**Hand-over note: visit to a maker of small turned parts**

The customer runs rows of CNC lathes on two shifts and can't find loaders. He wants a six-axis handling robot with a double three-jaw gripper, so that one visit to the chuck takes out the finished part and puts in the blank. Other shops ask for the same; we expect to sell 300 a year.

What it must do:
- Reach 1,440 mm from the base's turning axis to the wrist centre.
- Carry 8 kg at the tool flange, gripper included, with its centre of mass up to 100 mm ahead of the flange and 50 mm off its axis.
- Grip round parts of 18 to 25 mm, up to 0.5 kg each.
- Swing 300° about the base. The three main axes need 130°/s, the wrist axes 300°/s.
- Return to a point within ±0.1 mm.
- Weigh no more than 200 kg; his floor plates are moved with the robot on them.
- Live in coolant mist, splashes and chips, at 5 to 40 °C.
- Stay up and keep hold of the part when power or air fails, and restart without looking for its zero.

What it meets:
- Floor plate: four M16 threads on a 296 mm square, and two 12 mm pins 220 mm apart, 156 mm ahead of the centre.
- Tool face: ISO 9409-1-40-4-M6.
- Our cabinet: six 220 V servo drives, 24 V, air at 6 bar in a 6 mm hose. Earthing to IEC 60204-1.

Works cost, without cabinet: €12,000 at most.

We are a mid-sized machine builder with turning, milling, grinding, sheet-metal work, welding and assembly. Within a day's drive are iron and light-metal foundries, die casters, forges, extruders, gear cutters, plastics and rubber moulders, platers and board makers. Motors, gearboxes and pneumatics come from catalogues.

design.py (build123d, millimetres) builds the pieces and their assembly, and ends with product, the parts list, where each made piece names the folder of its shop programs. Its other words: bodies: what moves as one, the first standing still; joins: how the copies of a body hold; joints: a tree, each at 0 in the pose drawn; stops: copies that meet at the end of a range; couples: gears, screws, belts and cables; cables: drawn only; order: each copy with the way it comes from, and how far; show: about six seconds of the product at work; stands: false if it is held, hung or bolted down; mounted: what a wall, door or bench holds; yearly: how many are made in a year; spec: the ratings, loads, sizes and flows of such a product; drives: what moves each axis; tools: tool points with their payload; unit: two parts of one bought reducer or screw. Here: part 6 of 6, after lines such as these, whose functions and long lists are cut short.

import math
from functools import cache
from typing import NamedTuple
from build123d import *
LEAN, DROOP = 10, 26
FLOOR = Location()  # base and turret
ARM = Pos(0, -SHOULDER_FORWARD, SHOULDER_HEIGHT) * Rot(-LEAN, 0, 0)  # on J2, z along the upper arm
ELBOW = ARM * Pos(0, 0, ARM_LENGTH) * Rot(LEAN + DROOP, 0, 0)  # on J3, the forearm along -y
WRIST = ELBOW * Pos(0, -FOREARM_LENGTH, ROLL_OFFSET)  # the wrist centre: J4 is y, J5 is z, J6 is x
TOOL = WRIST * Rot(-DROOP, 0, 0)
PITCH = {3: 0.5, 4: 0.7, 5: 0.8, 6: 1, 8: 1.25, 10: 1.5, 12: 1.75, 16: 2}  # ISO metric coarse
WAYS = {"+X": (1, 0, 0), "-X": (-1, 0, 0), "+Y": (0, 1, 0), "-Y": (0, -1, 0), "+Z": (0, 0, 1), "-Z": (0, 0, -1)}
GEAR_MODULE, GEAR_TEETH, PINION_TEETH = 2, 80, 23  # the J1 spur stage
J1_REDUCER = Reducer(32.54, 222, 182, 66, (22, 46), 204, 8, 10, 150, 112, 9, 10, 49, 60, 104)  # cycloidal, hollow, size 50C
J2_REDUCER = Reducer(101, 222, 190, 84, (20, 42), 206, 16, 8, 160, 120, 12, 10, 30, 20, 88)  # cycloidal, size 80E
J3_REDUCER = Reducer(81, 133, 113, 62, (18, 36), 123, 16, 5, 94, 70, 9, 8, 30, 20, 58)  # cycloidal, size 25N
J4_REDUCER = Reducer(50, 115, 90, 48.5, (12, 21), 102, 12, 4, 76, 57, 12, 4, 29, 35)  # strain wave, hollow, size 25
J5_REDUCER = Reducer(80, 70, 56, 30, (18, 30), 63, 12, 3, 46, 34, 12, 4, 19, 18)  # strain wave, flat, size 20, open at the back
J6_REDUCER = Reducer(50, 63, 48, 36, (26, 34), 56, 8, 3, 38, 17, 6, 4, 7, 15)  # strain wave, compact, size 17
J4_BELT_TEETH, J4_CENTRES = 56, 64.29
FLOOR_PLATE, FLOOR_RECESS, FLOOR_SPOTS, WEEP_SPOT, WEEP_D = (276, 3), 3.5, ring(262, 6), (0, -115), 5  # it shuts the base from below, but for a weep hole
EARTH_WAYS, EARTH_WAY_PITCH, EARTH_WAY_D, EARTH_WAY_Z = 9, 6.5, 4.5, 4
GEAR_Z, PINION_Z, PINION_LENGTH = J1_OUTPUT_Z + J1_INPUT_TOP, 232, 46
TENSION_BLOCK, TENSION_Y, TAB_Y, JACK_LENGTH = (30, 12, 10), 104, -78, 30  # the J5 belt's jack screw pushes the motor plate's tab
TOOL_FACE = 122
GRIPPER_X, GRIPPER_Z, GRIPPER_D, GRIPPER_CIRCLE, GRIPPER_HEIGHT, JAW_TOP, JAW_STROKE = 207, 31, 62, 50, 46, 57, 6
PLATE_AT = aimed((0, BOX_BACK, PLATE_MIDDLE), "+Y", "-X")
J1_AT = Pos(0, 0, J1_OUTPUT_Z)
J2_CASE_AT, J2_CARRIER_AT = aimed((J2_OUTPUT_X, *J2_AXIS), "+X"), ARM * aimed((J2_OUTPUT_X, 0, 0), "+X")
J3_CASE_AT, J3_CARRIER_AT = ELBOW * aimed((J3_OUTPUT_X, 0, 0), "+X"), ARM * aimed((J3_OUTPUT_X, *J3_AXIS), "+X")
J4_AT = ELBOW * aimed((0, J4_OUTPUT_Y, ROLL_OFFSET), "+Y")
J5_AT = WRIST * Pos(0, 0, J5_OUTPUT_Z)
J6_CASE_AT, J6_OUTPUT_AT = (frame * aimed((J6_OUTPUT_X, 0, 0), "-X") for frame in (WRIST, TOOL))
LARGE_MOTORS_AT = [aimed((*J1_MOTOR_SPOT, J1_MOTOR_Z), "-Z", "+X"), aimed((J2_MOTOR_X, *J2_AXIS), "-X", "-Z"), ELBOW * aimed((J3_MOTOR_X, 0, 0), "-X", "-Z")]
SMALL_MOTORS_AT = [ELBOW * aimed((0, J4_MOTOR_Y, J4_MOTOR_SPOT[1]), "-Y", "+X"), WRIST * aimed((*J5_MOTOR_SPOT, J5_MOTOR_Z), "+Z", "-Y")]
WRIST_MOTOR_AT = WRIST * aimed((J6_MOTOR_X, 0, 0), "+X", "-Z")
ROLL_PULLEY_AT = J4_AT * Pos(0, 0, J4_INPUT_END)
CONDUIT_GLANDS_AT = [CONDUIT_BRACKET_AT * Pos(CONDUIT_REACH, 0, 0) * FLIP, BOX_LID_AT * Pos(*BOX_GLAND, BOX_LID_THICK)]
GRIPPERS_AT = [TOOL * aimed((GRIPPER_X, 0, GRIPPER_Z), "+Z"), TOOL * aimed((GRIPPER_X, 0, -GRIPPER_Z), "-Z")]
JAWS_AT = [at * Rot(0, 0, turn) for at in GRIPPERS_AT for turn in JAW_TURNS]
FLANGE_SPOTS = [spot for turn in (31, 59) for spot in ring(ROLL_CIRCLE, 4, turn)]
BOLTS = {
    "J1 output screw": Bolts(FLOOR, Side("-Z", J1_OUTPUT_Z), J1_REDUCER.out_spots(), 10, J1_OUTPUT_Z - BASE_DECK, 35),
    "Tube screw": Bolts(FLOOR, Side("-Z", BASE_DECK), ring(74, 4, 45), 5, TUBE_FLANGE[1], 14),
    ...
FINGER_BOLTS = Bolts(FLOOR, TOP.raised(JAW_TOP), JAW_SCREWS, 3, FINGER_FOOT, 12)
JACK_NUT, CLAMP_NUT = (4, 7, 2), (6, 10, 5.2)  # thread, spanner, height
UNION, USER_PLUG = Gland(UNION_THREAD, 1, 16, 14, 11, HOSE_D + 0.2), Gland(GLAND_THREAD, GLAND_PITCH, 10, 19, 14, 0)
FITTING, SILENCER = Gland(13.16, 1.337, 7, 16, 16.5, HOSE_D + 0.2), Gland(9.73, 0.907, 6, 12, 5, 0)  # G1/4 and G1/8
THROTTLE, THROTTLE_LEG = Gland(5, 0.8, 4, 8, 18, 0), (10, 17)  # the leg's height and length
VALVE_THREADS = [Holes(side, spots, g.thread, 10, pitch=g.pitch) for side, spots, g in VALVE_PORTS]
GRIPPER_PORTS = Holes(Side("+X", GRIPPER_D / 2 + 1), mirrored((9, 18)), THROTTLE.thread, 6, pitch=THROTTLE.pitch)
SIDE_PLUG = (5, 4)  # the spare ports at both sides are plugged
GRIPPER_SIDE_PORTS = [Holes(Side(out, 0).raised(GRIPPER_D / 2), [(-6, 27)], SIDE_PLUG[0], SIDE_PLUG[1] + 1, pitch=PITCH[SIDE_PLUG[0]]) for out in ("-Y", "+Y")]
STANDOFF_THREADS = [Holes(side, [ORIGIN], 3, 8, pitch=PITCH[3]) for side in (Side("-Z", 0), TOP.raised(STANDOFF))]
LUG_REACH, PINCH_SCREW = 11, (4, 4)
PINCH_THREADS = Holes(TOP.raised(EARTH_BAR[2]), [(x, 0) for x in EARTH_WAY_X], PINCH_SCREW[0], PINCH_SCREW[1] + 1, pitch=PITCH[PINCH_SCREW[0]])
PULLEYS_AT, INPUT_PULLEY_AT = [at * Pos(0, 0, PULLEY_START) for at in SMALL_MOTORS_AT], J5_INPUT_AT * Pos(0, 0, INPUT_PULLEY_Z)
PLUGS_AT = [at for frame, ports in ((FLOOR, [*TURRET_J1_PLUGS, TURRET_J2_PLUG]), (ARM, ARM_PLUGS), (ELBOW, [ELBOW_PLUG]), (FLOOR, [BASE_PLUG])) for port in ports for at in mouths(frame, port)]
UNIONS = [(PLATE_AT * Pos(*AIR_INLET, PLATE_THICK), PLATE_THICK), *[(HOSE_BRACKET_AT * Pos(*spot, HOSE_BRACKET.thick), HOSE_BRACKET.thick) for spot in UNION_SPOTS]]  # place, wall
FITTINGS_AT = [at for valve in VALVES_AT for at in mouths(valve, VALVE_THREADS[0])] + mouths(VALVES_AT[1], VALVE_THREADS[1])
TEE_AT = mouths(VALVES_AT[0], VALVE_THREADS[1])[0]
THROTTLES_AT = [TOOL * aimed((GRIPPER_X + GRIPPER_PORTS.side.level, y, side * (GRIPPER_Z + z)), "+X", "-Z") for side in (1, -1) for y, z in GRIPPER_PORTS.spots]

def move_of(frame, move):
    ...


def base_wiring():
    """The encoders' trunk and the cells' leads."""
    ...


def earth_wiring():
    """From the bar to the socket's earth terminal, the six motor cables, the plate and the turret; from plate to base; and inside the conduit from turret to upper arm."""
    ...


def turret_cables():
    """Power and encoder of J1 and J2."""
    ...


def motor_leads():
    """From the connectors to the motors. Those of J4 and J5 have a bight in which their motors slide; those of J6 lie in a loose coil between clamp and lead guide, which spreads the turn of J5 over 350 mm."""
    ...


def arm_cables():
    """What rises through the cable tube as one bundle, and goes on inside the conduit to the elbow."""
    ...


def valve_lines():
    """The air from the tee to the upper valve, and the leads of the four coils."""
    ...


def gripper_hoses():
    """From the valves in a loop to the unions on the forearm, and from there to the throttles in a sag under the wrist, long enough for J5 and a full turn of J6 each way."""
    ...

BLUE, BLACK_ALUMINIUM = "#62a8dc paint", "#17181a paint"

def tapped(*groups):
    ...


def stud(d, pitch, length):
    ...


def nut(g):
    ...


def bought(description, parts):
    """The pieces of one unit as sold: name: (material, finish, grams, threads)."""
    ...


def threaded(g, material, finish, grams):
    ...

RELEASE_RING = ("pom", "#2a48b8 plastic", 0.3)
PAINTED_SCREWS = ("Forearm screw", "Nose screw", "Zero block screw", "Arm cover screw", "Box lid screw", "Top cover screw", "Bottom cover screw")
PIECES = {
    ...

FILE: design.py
    **bought("brass earth terminal bar, 9 ways with M4 pinch screws, two fixing holes", {
        "Earth bar": ("brass", "brass", 40, tapped(PINCH_THREADS)), "Earth bar pinch screw": ("steel", "zinc steel", 0.3, stud(PINCH_THREADS.d, PINCH_THREADS.pitch, PINCH_SCREW[1]))}),
    **bought("hexagon standoff M3 x 35, tapped both ends", {"Standoff": ("brass", "nickel", 6.5, tapped(*STANDOFF_THREADS))}),
    **bought("holder for two AA cells, each with its own leads", {"Cell holder": ("abs", "black plastic", 12)}),
    **bought("primary cell ER14505, size AA, 3.6 V", {"Cell": ("steel", "#7a3fa0 plastic", 19)}),
    **bought("push-in bulkhead union M12 x 1, 6 mm tube, 10 bar", {"Union": threaded(UNION, "brass", "nickel", 19), "Union collar": RELEASE_RING}),
    **bought("locknut M12 x 1", {"Union nut": ("brass", "nickel", 2, nut(UNION))}),
    **bought("pneumatic solenoid valve 5/2, G1/4, 24 V DC, two coils of 3 W, each with plug and manual override", {
        "Valve body": ("aluminium", "aluminium", 110, tapped(*VALVE_THREADS)), "Valve coils": ("pa6 over copper", "black plastic", 190),
        "Valve button": ("pom", "#1f5f94 plastic", 0.2), "Coil plug": ("pa6", "light grey plastic", 14)}),
    **bought("straight push-in connector G1/4 for 6 mm tube, 10 bar", {"Fitting": threaded(FITTING, "brass", "nickel", 21), "Fitting collar": RELEASE_RING}),
    **bought("push-in branch tee G1/4, 6 mm tube, swivelling, 10 bar", {"Tee": threaded(FITTING, "brass", "nickel", 26), "Tee collar": RELEASE_RING}),
    **bought("sintered flat silencer G1/8", {"Silencer": threaded(SILENCER, "brass", "brass", 6)}),
    **bought("three-jaw air gripper, a double-acting cylinder with a wedge and a spring that keeps the grip when the air fails, 62 mm, stroke 6 a jaw, 130 N a jaw at 6 bar, 45 N without air", {
        "Gripper body": ("aluminium", "aluminium", 440, tapped(GRIPPER_PORTS, *GRIPPER_SIDE_PORTS)), "Gripper dust cover": ("pom", "black plastic", 35),
        "Gripper jaw": ("steel", "steel", 24, tapped(FINGER_BOLTS.tapped())), "Gripper port plug": ("steel", "blackened steel", 0.5, stud(SIDE_PLUG[0], PITCH[SIDE_PLUG[0]], SIDE_PLUG[1]))}),
    **bought("push-in throttle elbow M5, 6 mm tube, 10 bar", {"Throttle": threaded(THROTTLE, "pbt", "black plastic", 6), "Throttle knob": ("brass", "brass", 3), "Throttle collar": RELEASE_RING}),
    "Cable tie": {"bought": "cable tie 3.6 x 140, nylon, 180 N", "material": "pa66", "finish": "natural white nylon", "grams": 0.7, "flexible": True},
    **{name: {"bought": f"ISO4762 M{b.size}x{b.length}", **({"finish": BLUE} if name in PAINTED_SCREWS else {})} for name, b in {**BOLTS, "Finger screw": FINGER_BOLTS}.items()},
    "Jack screw": {"bought": f"ISO4017 M{JACK_NUT[0]}x{JACK_LENGTH}"},
}


def copies(*names):
    """A group of screws gives all its copies; any other name without a number gives its first."""
    return [copy for name in names for copy in ([name] if name[-1].isdigit() and "-" in name[-3:] else [f"{name}-{k + 1}" for k in range(len(BOLTS[name].spots) if name in BOLTS else 1)])]


def numbered(name, *numbers):
    return [f"{name}-{k}" for k in numbers]


def stator_side(size, k):
    return [f"{size} motor {part}-{k}" for part in ("frame", "stator", "bearings", "brake", "encoder", "plugs") if f"{size} motor {part}" in PIECES]


def parts_of(unit, *parts):
    return [f"{unit} reducer {part}" for part in parts]


CASE, CARRIER, HOUSING = ("case", "bearings", "seal", "O-ring-1"), ("carrier", "discs", "cranks"), ("housing", "rollers")
FOREARM_CONNECTORS = ["Power connector-2", "Encoder connector-2", "J6 power connector", "J6 encoder connector"]
BODIES = {
    "base": ["Base-1"],
    "turret": copies("Turret", *parts_of("J1", *CASE), *parts_of("J2", *CASE), *stator_side("Large", 1), *stator_side("Large", 2), "J1 case screw", "J1 motor screw", "J2 case screw", "J2 motor screw",
                     "J1 bearing outer ring", "J1 seal", *numbered("Motor O-ring", 1, 2), *numbered("Eye bolt", 1, 2, 3), *numbered("Grease plug", 1, 2, 3), *numbered("Stop pin", 1, 2), *numbered("Stop ring", 1, 2),
                     "Zero block", "Zero block screw", "Conduit bracket", "Conduit bracket screw", "Conduit gland", "Conduit gland insert", "Conduit locknut",
                     "Harness seal", "Seal plate", "Harness seal screw", *numbered("Spacer", 1, 2, 3, 4), *numbered("Tooling plug", 1, 2, 3, 4),
                     "Harness sleeve", *numbered("Sleeve clip", 1, 2), "Turret clip screw", "Bracket clip screw", *numbered("Earth lug", 4, 5), "Turret earth screw"),
    "J1 input": copies("J1 reducer input", "Centre gear", "Gear screw", "J1 bearing inner ring"),
    "J1 rotor": copies("Large motor rotor-1", "Pinion", "End washer", "Pinion screw"),
    "J2 rotor": copies("Large motor rotor-2", "J2 reducer input", "J2 input screw"),
    "upper arm": copies("Upper arm", *parts_of("J2", *CARRIER), *parts_of("J3", *CARRIER), "J2 pressure ring", "J3 pressure ring", "J2 output screw", "J3 output screw", *numbered("Arm O-ring", 1, 2), *numbered("Dowel", 2, 3), *numbered("Grease plug", 4, 5),
                        *numbered("Conduit clip", 1, 2), "Clip screw", "Earth lug-6", "Arm earth screw", "Arm cover", "Arm cover screw", "Pointer", "Pointer screw"),
    "J3 rotor": copies("Large motor rotor-3", "J3 reducer input", "J3 input screw"),
    "elbow": copies("Elbow housing", *parts_of("J3", *CASE), *parts_of("J4", *HOUSING), *stator_side("Large", 3), *stator_side("Small", 1), "J3 case screw", "J3 motor screw", "Motor O-ring-3", "Grease plug-6",
                    "Stop pin-3", "Stop ring-3", "Box lid", "Box lid screw", "Conduit gland-2", "Conduit gland insert-2", "Conduit locknut-2", "J4 case screw", "J4 motor plate", "J4 motor screw", "J4 plate screw", "J4 belt",
                    *numbered("Slot washer", 1, 2, 3, 4), "Elbow cover", "Elbow cover screw", "Cable gland", "Split gland", "Split gland insert", "Conduit locknut-3", "Valve socket", "Valve plug",
                    "Elbow tray", "Elbow tray screw", "Roll clip-1", "Elbow clip screw", "Power connector-1", "Encoder connector-1", "Elbow connector screw",
                    "J4 jack screw", *numbered("Valve button", 1, 2, 3, 4), *numbered("Coil plug", 1, 2, 3, 4),
                    "Valve plate", "Valve plate screw", "Valve screw", *numbered("Valve body", 1, 2), *numbered("Valve coils", 1, 2),
                    *numbered("Fitting", *range(1, 6)), *numbered("Fitting collar", *range(1, 6)), "Tee", *numbered("Tee collar", 1, 2), *numbered("Silencer", 1, 2, 3, 4)),
    "J4 input": copies("J4 reducer input", "Roll pulley", "Roll pulley screw"),
    "J4 rotor": copies("Small motor rotor-1", "Pulley-1", "Pulley set screw-1"),
    "forearm": copies("Forearm", "J4 reducer output", "Roll flange", "Roll tube", "Tube bush", "J4 output screw", "Forearm screw", "Dowel-4", *parts_of("J5", *HOUSING), "J5 case screw", "Journal", "Journal screw", "J5 bearing inner ring",
                      "Bearing cap", "Cap O-ring-1", "Input bearing outer ring-2", "Lead clip", "Lead clip screw",
                      "Forearm tray", "Forearm tray screw", "Roll clip-2", "Forearm clip screw", *FOREARM_CONNECTORS, "Forearm connector screw",
                      *stator_side("Small", 2), "J5 motor plate", "J5 motor screw", "J5 plate screw", "Tension block", "Tension block screw", "Jack screw", "Jack nut", *numbered("Slot washer", 5, 6, 7, 8), "J5 belt", *numbered("Forearm cover", 1, 2),
                      "Top cover screw", "Bottom cover screw", "Hose bracket", "Hose bracket screw", *numbered("Union", 2, 3, 4, 5), *numbered("Union nut", 2, 3, 4, 5), *numbered("Union collar", *range(3, 11))),
    "J5 input": copies("J5 reducer input", "Input shaft", *numbered("Key", 1, 2), "Input spacer", *numbered("Input bearing inner ring", 1, 2), "Input pulley", "Input pulley set screw"),
    "J5 rotor": copies("Small motor rotor-2", "Pulley-2", "Pulley set screw-2"),
    "wrist": copies("Wrist body", "J5 reducer output", "J5 output screw", "J5 bearing outer ring", "Wrist nose", "Nose screw", "J6 seal", *parts_of("J6", *HOUSING), "J6 case screw", "Motor flange", *stator_side("Wrist", 1), "J6 motor screw",
                    "J5 pressure ring", *numbered("J5 dowel", 1, 2), "Lead guide", "Lead guide insert", "Input bearing outer ring-1", "J6 reducer O-ring-1", "Wrist motor O-ring-1", "Flange O-ring-1"),
    "J6 rotor": copies("Wrist motor rotor", "J6 reducer input", "J6 input screw"),
    "tool": copies("Tool flange", "Tool O-ring-1", "J6 reducer output", "J6 output screw", "Dowel-5", "Adapter", "Adapter screw", "Gripper bracket", "Bracket screw", *numbered("Gripper body", 1, 2), *numbered("Gripper dust cover", 1, 2),
                   "Upper gripper screw", "Lower gripper screw", *[copy for name in ("Gripper port plug", "Throttle", "Throttle knob", "Throttle collar") for copy in numbered(name, 1, 2, 3, 4)], "Cable tie"),
    **{f"jaw {k}": [f"Gripper jaw-{k}", f"Finger-{k}", *numbered("Finger screw", 2 * k - 1, 2 * k)] for k in range(1, 7)},
}


def spot_of(frame, point=(0, 0, 0)):
    return [round(c, 3) for c in (frame * Pos(*point)).position]


def way_of(frame, way):
    return move_of(frame, WAYS[way])


def hinge(name, carrier, moves, at, frame, way, limits=None):
    return {"name": name, "type": "hinge", "on": carrier, "moves": moves, "at": spot_of(at), "axis": way_of(frame, way), **({"range": limits} if limits else {})}


def put(names, frame=None, way=None, travel=60):
    step = {"put": [names] if names[0] == "@" else copies(*([names] if isinstance(names, str) else names))}
    return {**step, "from": way_of(frame, way), "travel": travel} if way else step


def drive_in(name, travel=None):
    bolts = BOLTS[name]
    return put(name, bolts.frame, bolts.side.out, travel or bolts.length + 5)


def screw_in(names, at, travel=25):
    return put(names, at, "+Z", travel)


def group(name, *steps):
    return {"group": name, "steps": list(steps)}


def motor_of(size, k):
    return [*stator_side(size, k), f"{size} motor rotor-{k}"]


def cycloid_of(unit):
    return parts_of(unit, *CASE, *CARRIER, "input")


def wave_of(unit):
    return parts_of(unit, *HOUSING, "output", "input")


def union(k):
    at = UNIONS[k - 1][0]
    return [screw_in([f"Union-{k}", *numbered("Union collar", 2 * k - 1, 2 * k)], at), put(f"Union nut-{k}", at, "-Z", 22)]


def input_bearing(k):
    return [f"Input bearing {side} ring-{k}" for side in ("inner", "outer")]


def pulley(k):
    return screw_in([f"Pulley-{k}", f"Pulley set screw-{k}"], PULLEYS_AT[k - 1])


# The covers of elbow and forearm, the lids, the connector plate and the floor plate are laid on a bead of silicone, which is left out
# The belts are endless, go on with the motor slid in, and are then tensioned by their jack screws. That of J4 is hung on the motor's pulley on the bench; as the motor goes in,
# it runs up the roll pulley's cone, in sight through the side window. That of J5 passes over a flange with 6 of its 520 mm to spare
# The harness is made beforehand and drawn in from the base upward, before the clips, glands and covers close over it. Its upper ends carry bare crimp contacts,
# which pass seal, conduit and roll tube and are then clicked into their keyed plugs; those of J3 pass the elbow cover's port, and its split gland closes round the leads.
# The J6 leads are drawn out of the wrist's side first; guide, bearing and journal are threaded over them. The lines through the roll tube are clamped in the forearm first, then in the elbow.
ORDER = [
    put("Base"), put(["Base O-ring-1", "Dowel-1", "Stop pin-4"], FLOOR, "+Z"), put("Small stop ring", FLOOR, "+Z"),
    group("J1 drive", put(cycloid_of("J1")), put("Centre gear", FLOOR, "+Z"), drive_in("Gear screw"), put(["J1 bearing inner ring", "J1 bearing outer ring"], FLOOR, "+Z")),
    group("turret", put("Turret"), put("J1 seal", FLOOR, "-Z", 100), put("@J1 drive", FLOOR, "-Z", 100),
          drive_in("J1 case screw"), put(numbered("Tooling plug", 1, 2, 3, 4), FLOOR, "+Z", 15), put(numbered("Eye bolt", 1, 2, 3), FLOOR, "+Z")),
    put("@turret", FLOOR, "+Z", 80), drive_in("J1 output screw"), put("Tube O-ring", FLOOR, "-Z", 20), put("Cable tube", FLOOR, "-Z", 170), drive_in("Tube screw"), put("Tube liner", FLOOR, "+Z", 170),
    put("Earth lug-3", FLOOR, "-Z"), drive_in("Base earth screw"), put("Floor plate", FLOOR, "-Z"), put(numbered("Floor screw", *range(1, len(FLOOR_SPOTS) + 1)), FLOOR, "-Z", 15),
    group("J1 motor", put(motor_of("Large", 1)), put("Pinion", FLOOR, "-Z"), put("End washer", FLOOR, "-Z"), drive_in("Pinion screw")),
    put("Motor O-ring-1", FLOOR, "+Z"), put("@J1 motor", FLOOR, "+Z", 80), drive_in("J1 motor screw"),
    put(cycloid_of("J2"), FLOOR, "-X", 140), drive_in("J2 case screw"), put("Motor O-ring-2", FLOOR, "+X", 90), put(motor_of("Large", 2), FLOOR, "+X", 140), drive_in("J2 motor screw"), drive_in("J2 input screw", 120),
    put(numbered("Stop pin", 1, 2), FLOOR, "-X"), put(numbered("Stop ring", 1, 2), FLOOR, "-X"), put("Zero block", FLOOR, "+Z"), drive_in("Zero block screw"),
    put("Conduit bracket", FLOOR, "-X"), drive_in("Conduit bracket screw"), screw_in(["Conduit gland-1", "Conduit gland insert-1"], CONDUIT_GLANDS_AT[0]), put("Conduit locknut-1", CONDUIT_GLANDS_AT[0], "-Z", 20),
    group("upper arm", put("Upper arm"), put([*numbered("Arm O-ring", 1, 2), *numbered("Dowel", 2, 3), "Pointer"], ARM, "+X"), drive_in("Pointer screw")),
    put("@upper arm", ARM, "-X"), put("J2 pressure ring", ARM, "-X", 90), drive_in("J2 output screw"),
    group("J4 drive", put(wave_of("J4")), put("Roll pulley", ELBOW, "+Y"), drive_in("Roll pulley screw")),
    group("J4 motor", put(motor_of("Small", 1)), put("J4 motor plate", ELBOW, "-Y"), drive_in("J4 motor screw"), pulley(1),
          {**put("J4 belt"), "path": [move_of(ELBOW, (0, 0, -J4_CENTRES)), move_of(ELBOW, (0, -20, 0))]}),
    group("roll flange", put("Roll flange"), put("Roll tube", ELBOW, "+Y", 30), put("Tube bush", ELBOW, "+Y", 30)),
    group("elbow", put("Elbow housing"), put(cycloid_of("J3"), ELBOW, "-X", 130), drive_in("J3 case screw"), put("Motor O-ring-3", ELBOW, "+X"), put(motor_of("Large", 3), ELBOW, "+X", 80),
          drive_in("J3 motor screw"), drive_in("J3 input screw", 100), put("Stop pin-3", ELBOW, "-X"), put("Stop ring-3", ELBOW, "-X"),
          put("@J4 drive", ELBOW, "-Y", 100), drive_in("J4 case screw"),
          put("@J4 motor", ELBOW, "+Y", 140), put(numbered("Slot washer", 1, 2, 3, 4), ELBOW, "+Y", 120), drive_in("J4 plate screw", 120), put("J4 jack screw", ELBOW, "+Z", 35),
          put("@roll flange", ELBOW, "-Y", 190), drive_in("J4 output screw"), put("Dowel-4", ELBOW, "-Y")),
    put("@elbow", ARM, "+X"), put("J3 pressure ring", ARM, "-X"), drive_in("J3 output screw"),
    group("motor flange", put("Motor flange"), put("Wrist motor O-ring-1", WRIST, "-X", 10), put("Flange O-ring-1", WRIST, "+X", 10)),
    group("tool flange", put("Tool flange"), put("Tool O-ring-1", TOOL, "-X", 10)),
    group("J6 drive", put(motor_of("Wrist", 1)), put("@motor flange", WRIST, "+X"), drive_in("J6 motor screw"), put([*wave_of("J6"), "J6 reducer O-ring-1"], WRIST, "+X"), drive_in("J6 input screw", 40),
          put("Wrist nose", WRIST, "+X"), drive_in("J6 case screw"), put("J6 seal", WRIST, "+X"), put("@tool flange", TOOL, "+X"), drive_in("J6 output screw")),
    group("input shaft", put("Input shaft"), put(input_bearing(2), WRIST, "+Z", 30), put(numbered("Key", 1, 2), WRIST, "-Y", 10)),
    group("J5 drive", put(wave_of("J5")), put("@input shaft", WRIST, "+Z"), put("Input spacer", WRIST, "-Z", 20), put(input_bearing(1), WRIST, "-Z", 20)),
    group("bearing cap", put("Bearing cap"), put("Cap O-ring-1", WRIST, "-Z", 10)),
    group("J5 motor", put(motor_of("Small", 2)), put("J5 motor plate", WRIST, "+Z"), drive_in("J5 motor screw"), pulley(2)),
    group("jack", put("Jack screw"), put("Jack nut", WRIST, "+Y", 25)),
    group("lead guide", put("Lead guide"), put("Lead guide insert", WRIST, "+Z", 25)),
    group("forearm", put("Forearm"), put("Wrist body", WRIST, "-Y", 110), put("@J5 drive", WRIST, "+Z"), put("@bearing cap", WRIST, "+Z"), drive_in("J5 case screw"),
          put(numbered("J5 dowel", 1, 2), WRIST, "-Z", 110), put("J5 pressure ring", WRIST, "-Z", 100), drive_in("J5 output screw", 100), put("@J6 drive", WRIST, "+X", 140), drive_in("Nose screw"),
          put("@lead guide", WRIST, "-Z"), put(["J5 bearing inner ring", "J5 bearing outer ring"], WRIST, "-Z"), put("Journal", WRIST, "-Z"), drive_in("Journal screw"),
          screw_in(["Input pulley", "Input pulley set screw"], INPUT_PULLEY_AT), put("Tension block", WRIST, "+Z"), drive_in("Tension block screw"), put("@jack", WRIST, "-Y", 25),
          put("@J5 motor", WRIST, "+Z", 140), put(numbered("Slot washer", 5, 6, 7, 8), WRIST, "+Z"), drive_in("J5 plate screw"), {**put("J5 belt"), "in_place": "wound"}),
    put("@forearm", WRIST, "-Y", 30), *[{"put": [f"Forearm screw-{k}"], "path": [move_of(WRIST, (0, -BOLTS["Forearm screw"].length - 2, 0)), move_of(WRIST, (x, 0, z))]} for k, (x, z) in enumerate(FLANGE_SPOTS, 1)],
    group("battery lid", put("Battery lid"), put("Cell holder", PLATE_AT, "-Z"), drive_in("Holder screw"), put(numbered("Cell", 1, 2), PLATE_AT, "-Z")),
    group("harness clamp", put("Harness bush"), put("Harness clip", FLOOR, "-Y", 25)),
    group("connector plate", put("Connector plate"), *[put([f"{name} socket housing", f"{name} socket insert"], PLATE_AT, "+Z") for name in ("Power", "Signal")], drive_in("Socket screw"),
          put(numbered("Earth lug", 1, 2), PLATE_AT, "-Z"), drive_in("Earth screw"), put("User socket", PLATE_AT, "+Z"), put("User socket nut", PLATE_AT, "-Z"), *union(1),
          put(numbered("Standoff", 1, 2, 3, 4), PLATE_AT, "-Z"), drive_in("Standoff screw"), put("Encoder board", PLATE_AT, "-Z"), drive_in("Board screw"),
          put("Harness bracket", PLATE_AT, "-Z"), drive_in("Harness bracket screw"), put(["Earth bar", *numbered("Earth bar pinch screw", *range(1, EARTH_WAYS + 1))], FLOOR, "+Z", 15), drive_in("Earth bar screw"),
          put("@harness clamp", FLOOR, "+Z"), drive_in("Harness clamp screw"), put("Harness clamp nut", FLOOR, "-Z", 15)),
    put(numbered("Spacer", 1, 2, 3, 4), FLOOR, "+Z", 20), put("Harness seal", FLOOR, "+Z", 20), put("Seal plate", FLOOR, "+Z", 20), drive_in("Harness seal screw"),
    put("Sleeve clip-1", FLOOR, "-X"), put("Sleeve clip-2", FLOOR, "-X"), {**put("Harness sleeve"), "in_place": "threaded"}, drive_in("Turret clip screw"), drive_in("Bracket clip screw"),
    put("Earth lug-4", FLOOR, "+Z"), put("Earth lug-5", FLOOR, "+Z"), drive_in("Turret earth screw"),
    put("@connector plate", PLATE_AT, "+Z", 130), drive_in("Plate screw"), put("@battery lid", PLATE_AT, "+Z"), drive_in("Battery lid screw"),
    *[screw_in(f"Grease plug-{k}", at, 15) for k, at in enumerate(PLUGS_AT, 1)],
    put(numbered("Conduit clip", 1, 2), ARM, "-X", 70), drive_in("Clip screw"), put("Earth lug-6", ARM, "-X"), drive_in("Arm earth screw"), put("Arm cover", ARM, "-X"), drive_in("Arm cover screw"),
    group("box lid", put("Box lid"), put(["Conduit gland-2", "Conduit gland insert-2"], ELBOW, "-X"), put("Conduit locknut-2", ELBOW, "+X")), put("@box lid", ELBOW, "-X"), drive_in("Box lid screw"),
    group("elbow cover", put("Elbow cover"), put(["Split gland", "Split gland insert"], ELBOW, "+Y"), put("Conduit locknut-3", ELBOW, "-Y", 100), put(["Cable gland", "Valve socket"], ELBOW, "+Y")),
    group("forearm tray", put("Forearm tray"), put("Roll clip-2", WRIST, "+Y", 20), drive_in("Forearm clip screw")), put("@forearm tray", WRIST, "-Z"), drive_in("Forearm tray screw"),
    put([*FOREARM_CONNECTORS, "Lead clip"], WRIST, "-Z", 20), drive_in("Forearm connector screw"), drive_in("Lead clip screw"),
    group("elbow tray", put("Elbow tray"), put(["Roll clip-1", "Power connector-1", "Encoder connector-1"], ELBOW, "-X", 20), drive_in("Elbow clip screw"), drive_in("Elbow connector screw")),
    put("@elbow tray", ELBOW, "+Y"), drive_in("Elbow tray screw"), put("@elbow cover", ELBOW, "+Y", 100), drive_in("Elbow cover screw"), put("Valve plug", ELBOW, "+Y"),
    put("Forearm cover-1", WRIST, "+Z"), drive_in("Top cover screw"), put("Forearm cover-2", WRIST, "-Z"), drive_in("Bottom cover screw"),
    put("Valve plate", ELBOW, "+Z"), drive_in("Valve plate screw"),
    *[put([f"Valve body-{k}", f"Valve coils-{k}", *numbered("Valve button", 2 * k - 1, 2 * k), *numbered("Coil plug", 2 * k - 1, 2 * k)], ELBOW, "+Z") for k in (1, 2)], drive_in("Valve screw"),
    put(numbered("Silencer", 1, 2, 3, 4), ELBOW, "+Y", 15), screw_in(["Tee", *numbered("Tee collar", 1, 2)], TEE_AT), *[screw_in([f"Fitting-{k}", f"Fitting collar-{k}"], at, 12) for k, at in enumerate(FITTINGS_AT, 1)],
    put("Hose bracket", WRIST, "-X"), drive_in("Hose bracket screw"), *[step for k in (2, 3, 4, 5) for step in union(k)],
    put("Dowel-5", TOOL, "+X"), put("Adapter", TOOL, "+X"), drive_in("Adapter screw", 70), put("Gripper bracket", TOOL, "+X"), drive_in("Bracket screw", 70),
    *[step for k, (at, name) in enumerate(zip(GRIPPERS_AT, ("Upper", "Lower"))) for step in (
        screw_in([f"Gripper body-{k + 1}", f"Gripper dust cover-{k + 1}", *numbered("Gripper jaw", *range(3 * k + 1, 3 * k + 4)), *numbered("Gripper port plug", 2 * k + 1, 2 * k + 2)], at), drive_in(f"{name} gripper screw", 70),
        screw_in(numbered("Finger", *range(3 * k + 1, 3 * k + 4)), at), screw_in(numbered("Finger screw", *range(6 * k + 1, 6 * k + 7)), at))],
    *[screw_in([f"Throttle-{k}", f"Throttle knob-{k}", f"Throttle collar-{k}"], at) for k, at in enumerate(THROTTLES_AT, 1)],
    {**put("Cable tie"), "in_place": "tied"},
]
UPPER_JAWS, LOWER_JAWS = [f"jaw {k}" for k in (1, 2, 3)], [f"jaw {k}" for k in (4, 5, 6)]

product = {
    "name": "Six-axis handling robot with a double three-jaw gripper",
    "yearly": 300,
    "pieces": PIECES,
    "bodies": BODIES,
    "joins": [*[[*copies(a, b), "press"] for a, b in (("J1 bearing inner ring", "Centre gear"), ("J1 seal", "Turret"), ("J5 bearing outer ring", "Wrist body"), ("J6 seal", "Wrist nose"),
                                                       ("Tube bush", "Roll tube"), ("Small stop ring", "Stop pin-4"), ("Tube liner", "Cable tube"), ("Lead guide insert", "Lead guide"))],
              ["Roll tube-1", "Roll flange-1", "glue"], ["Lead guide-1", "Wrist body-1", "glue"], *[[f"J5 dowel-{k}", "Wrist body-1", "press"] for k in (1, 2)],
              ["Harness bush-1", "Harness clip-1", "clamp"], *[["Harness sleeve-1", f"Sleeve clip-{k}", "clamp"] for k in (1, 2)], *[[f"Tooling plug-{k}", "Turret-1", "press"] for k in (1, 2, 3, 4)],
              *[[f"Stop pin-{k}", f"{name}-1", "press"] for k, name in enumerate(("Turret", "Turret", "Elbow housing", "Base"), 1)], *[[f"Stop ring-{k}", f"Stop pin-{k}", "press"] for k in (1, 2, 3)],
              *[[f"Dowel-{k}", f"{name}-1", "press"] for k, name in enumerate(("Base", "Upper arm", "Upper arm", "Roll flange", "Tool flange"), 1)],
              *[[f"Input bearing inner ring-{k}", "Input shaft-1", "press"] for k in (1, 2)],
              *[[f"Cell-{k}", "Cell holder-1", "snap"] for k in (1, 2)],
              ["Union collar-1", "Union-1", "press"],
              *[[f"{part}-{k}", f"{unit}-{k}", "press"] for part, unit, count in (("Throttle knob", "Throttle", 4), ("Gripper dust cover", "Gripper body", 2)) for k in range(1, count + 1)]],
    "joints": [
        hinge("J1", "base", "turret", J1_AT, FLOOR, "+Z", [-170, 170]),
        hinge("J2", "turret", "upper arm", J2_CASE_AT, FLOOR, "+X", [-85 + LEAN, 155 + LEAN]),
        hinge("J3", "upper arm", "elbow", J3_CASE_AT, FLOOR, "+X", [-165 - LEAN - DROOP, 80 - LEAN - DROOP]),
        hinge("J4", "elbow", "forearm", J4_AT, ELBOW, "+Y", [-180 + 90, 180 + 90]),  # at mid-range the hose bracket is on top, and the wrist bends down
        hinge("J5", "forearm", "wrist", J5_AT, WRIST, "+Z", [-130 - 90, 130 - 90]),
        hinge("J6", "wrist", "tool", J6_CASE_AT, WRIST, "+X", [-360, 360]),
        hinge("J1 input", "turret", "J1 input", Pos(0, 0, GEAR_Z), FLOOR, "+Z"),
        hinge("J1 rotor", "turret", "J1 rotor", LARGE_MOTORS_AT[0], FLOOR, "+Z"),
        hinge("J2 rotor", "turret", "J2 rotor", LARGE_MOTORS_AT[1], FLOOR, "+X"),
        hinge("J3 rotor", "elbow", "J3 rotor", LARGE_MOTORS_AT[2], FLOOR, "+X"),
        hinge("J4 input", "elbow", "J4 input", ROLL_PULLEY_AT, ELBOW, "+Y"),
        hinge("J4 rotor", "elbow", "J4 rotor", SMALL_MOTORS_AT[0], ELBOW, "+Y"),
        hinge("J5 input", "forearm", "J5 input", INPUT_PULLEY_AT, WRIST, "+Z"),
        hinge("J5 rotor", "forearm", "J5 rotor", SMALL_MOTORS_AT[1], WRIST, "+Z"),
        hinge("J6 rotor", "wrist", "J6 rotor", WRIST_MOTOR_AT, WRIST, "+X"),
        *[{"name": f"jaw {k}", "type": "slide", "on": "tool", "moves": f"jaw {k}", "at": spot_of(at, (20, 0, 40)), "axis": way_of(at, "+X"), "range": [-JAW_STROKE / 2, JAW_STROKE / 2]} for k, at in enumerate(JAWS_AT, 1)],
    ],
    "stops": [{"joint": f"jaw {k}", "at": side * JAW_STROKE / 2, "between": [f"Gripper jaw-{k}", f"Gripper body-{1 + (k > 3)}"]} for k in range(1, 7) for side in (-1, 1)],

    "couples": [
        {"follows": "J1 input", "drive": "J1", "ratio": -J1_REDUCER.ratio, "between": copies(*parts_of("J1", "input", "cranks")), "unit": True},
        {"follows": "J1 rotor", "drive": "J1 input", "ratio": -GEAR_TEETH / PINION_TEETH, "between": copies("Pinion", "Centre gear")},
        {"follows": "J2 rotor", "drive": "J2", "ratio": J2_REDUCER.ratio, "between": copies(*parts_of("J2", "input", "cranks")), "unit": True},
        {"follows": "J3 rotor", "drive": "J3", "ratio": -J3_REDUCER.ratio, "between": copies(*parts_of("J3", "input", "cranks")), "unit": True},
        {"follows": "J4 input", "drive": "J4", "ratio": -J4_REDUCER.ratio, "between": copies(*parts_of("J4", "input", "output")), "unit": True},
        {"follows": "J4 rotor", "drive": "J4 input", "between": ["Pulley-1", "Roll pulley-1"], "belt": "J4 belt-1"},
        {"follows": "J5 input", "drive": "J5", "ratio": -J5_REDUCER.ratio, "between": copies(*parts_of("J5", "input", "output")), "unit": True},
        {"follows": "J5 rotor", "drive": "J5 input", "between": ["Pulley-2", "Input pulley-1"], "belt": "J5 belt-1"},
        {"follows": "J6 rotor", "drive": "J6", "ratio": -J6_REDUCER.ratio, "between": copies(*parts_of("J6", "input", "output")), "unit": True},
    ],
    # Each rating is the lower of the reducer's own and the motor's through the gearing (80% efficient if cycloidal, 70% if strain wave).
    "drives": [
        *[{"joint": joint, "by": [f"{size} motor stator-{k}", f"{size} motor rotor-{k}"], "rated": rated, "peak": peak, "speed": speed, "brake": True}
          for joint, size, k, rated, peak, speed in (("J1", "Large", 1, 490, 1225, 150), ("J2", "Large", 2, 580, 1700, 160), ("J3", "Large", 3, 245, 612, 170),
                                                     ("J4", "Small", 1, 34, 98, 375), ("J5", "Small", 2, 24, 51, 375), ("J6", "Wrist", 1, 11, 23, 550))],
        *[{"joint": f"jaw {k}", "by": [f"Gripper body-{1 + (k > 3)}", f"Gripper jaw-{k}"], "rated": 130, "peak": 130, "speed": 60} for k in range(1, 7)],
    ],
    "tools": [{"on": "Tool flange-1", "at": spot_of(TOOL, (TOOL_FACE, 0, 0)), "payload_kg": 8}],
    # Supply: six servo drives in the cabinet (three-phase 220 V), its 24 V 5 A rail for the brakes and valves, 5 V from each drive for its encoder, air at 6 bar.
    #   Breakers and the drives' current limits in the cabinet protect these lines.
    # Power socket: J1, J2 and J3 take 6.7 A, 20 A at peak, each on 4 x 1.5 mm2 and two 10 A contacts a phase, with a pair for its brake (0.9 A); J4 and J5 take 1.6 A, 5 A at peak,
    #   J6 1.1 A, 3.3 A at peak, each on 4 x 0.35 mm2 with a pair of 0.14 for its brake (0.3 A), thin-walled ETFE cores in a 5 mm sheath: phases and brakes take 39 of the 42 contacts.
    # Earth: from the power socket's own earth terminal to the earth bar, which takes the fourth core of each motor's cable, and so its frame and the link that carries it.
    #   Wires of 2.5 mm2 bond the bar to the connector plate and that to the base, the bar to the turret and that to the upper arm, each lug under a screw of its own on bare metal.
    # Signal socket: 5 V, 0 V and a data pair for each encoder, 0.15 A each, to the encoder board; the board adds 3.6 V from two cells, each through a fuse and a diode, and a lead goes on to each motor.
    #   The screens of the trunk and the six leads meet in the board's plane, which its standoffs bond to the connector plate; each drive keeps its own 0 V.
    # J1 to J3 have plugs on the motors; J4 to J6 have flying leads, coupled on the trays under the elbow cover and the forearm's bottom cover.
    # User socket: 24 V outputs of the cabinet for the four valve coils, 0.125 A each, and their common return, by way of the socket in the elbow cover.
    # Air: the union on the connector plate, the tee and both valves; from each valve two hoses by the unions on the forearm and the throttles to its gripper,
    #   whose spring keeps it shut on the work when air or power fails.
    # All rise through the cable tube of J1. J3 to J6, the valves' lead and the air go on inside the conduit to the elbow; J5 and J6 pass the roll tube, and J6 the journal.
    # The stop buttons are on cabinet and pendant: they open the drives' two contactors and the brakes' rail, and the brakes fall shut.
    "cables": [*base_wiring(), *earth_wiring(), *turret_cables(), *arm_cables(), *motor_leads(), *valve_lines(), *gripper_hoses()],
    "order": ORDER,
    "show": [
        {"move": {"J1": 50, "J2": 35, "J3": -10, "J6": -25, **dict.fromkeys(UPPER_JAWS + LOWER_JAWS, 3)}, "seconds": 1.2},
        {"move": {"J2": 47, "J3": -14, "J6": -33}, "seconds": 0.5},
        {"move": dict.fromkeys(LOWER_JAWS, -3), "seconds": 0.3},
        {"move": {"J1": -45, "J2": 30, "J3": -21, "J4": 90, "J5": -35, "J6": -26}, "seconds": 1.5},
        {"move": dict.fromkeys(UPPER_JAWS, -3), "seconds": 0.3},
        {"move": {"J6": 154}, "seconds": 0.7},
        {"move": dict.fromkeys(LOWER_JAWS, 3), "seconds": 0.3},
        {"move": dict.fromkeys(["J1", "J2", "J3", "J4", "J5", "J6", *UPPER_JAWS, *LOWER_JAWS], 0), "seconds": 1.4},
    ],
    "stands": False,
    "mounted": ["Base-1"],
    "spec": {"grams": 165000, "volts": 220, "mates": [["Tool flange-1", "PCD 40"]],
             "flows": [{"of": "air", "bar": 6, "in": spot_of(UNIONS[0][0], (0, 0, UNION.height - 2)), "out": spot_of(TEE_AT, (0, 0, -2)), "bore": 4}]},
}
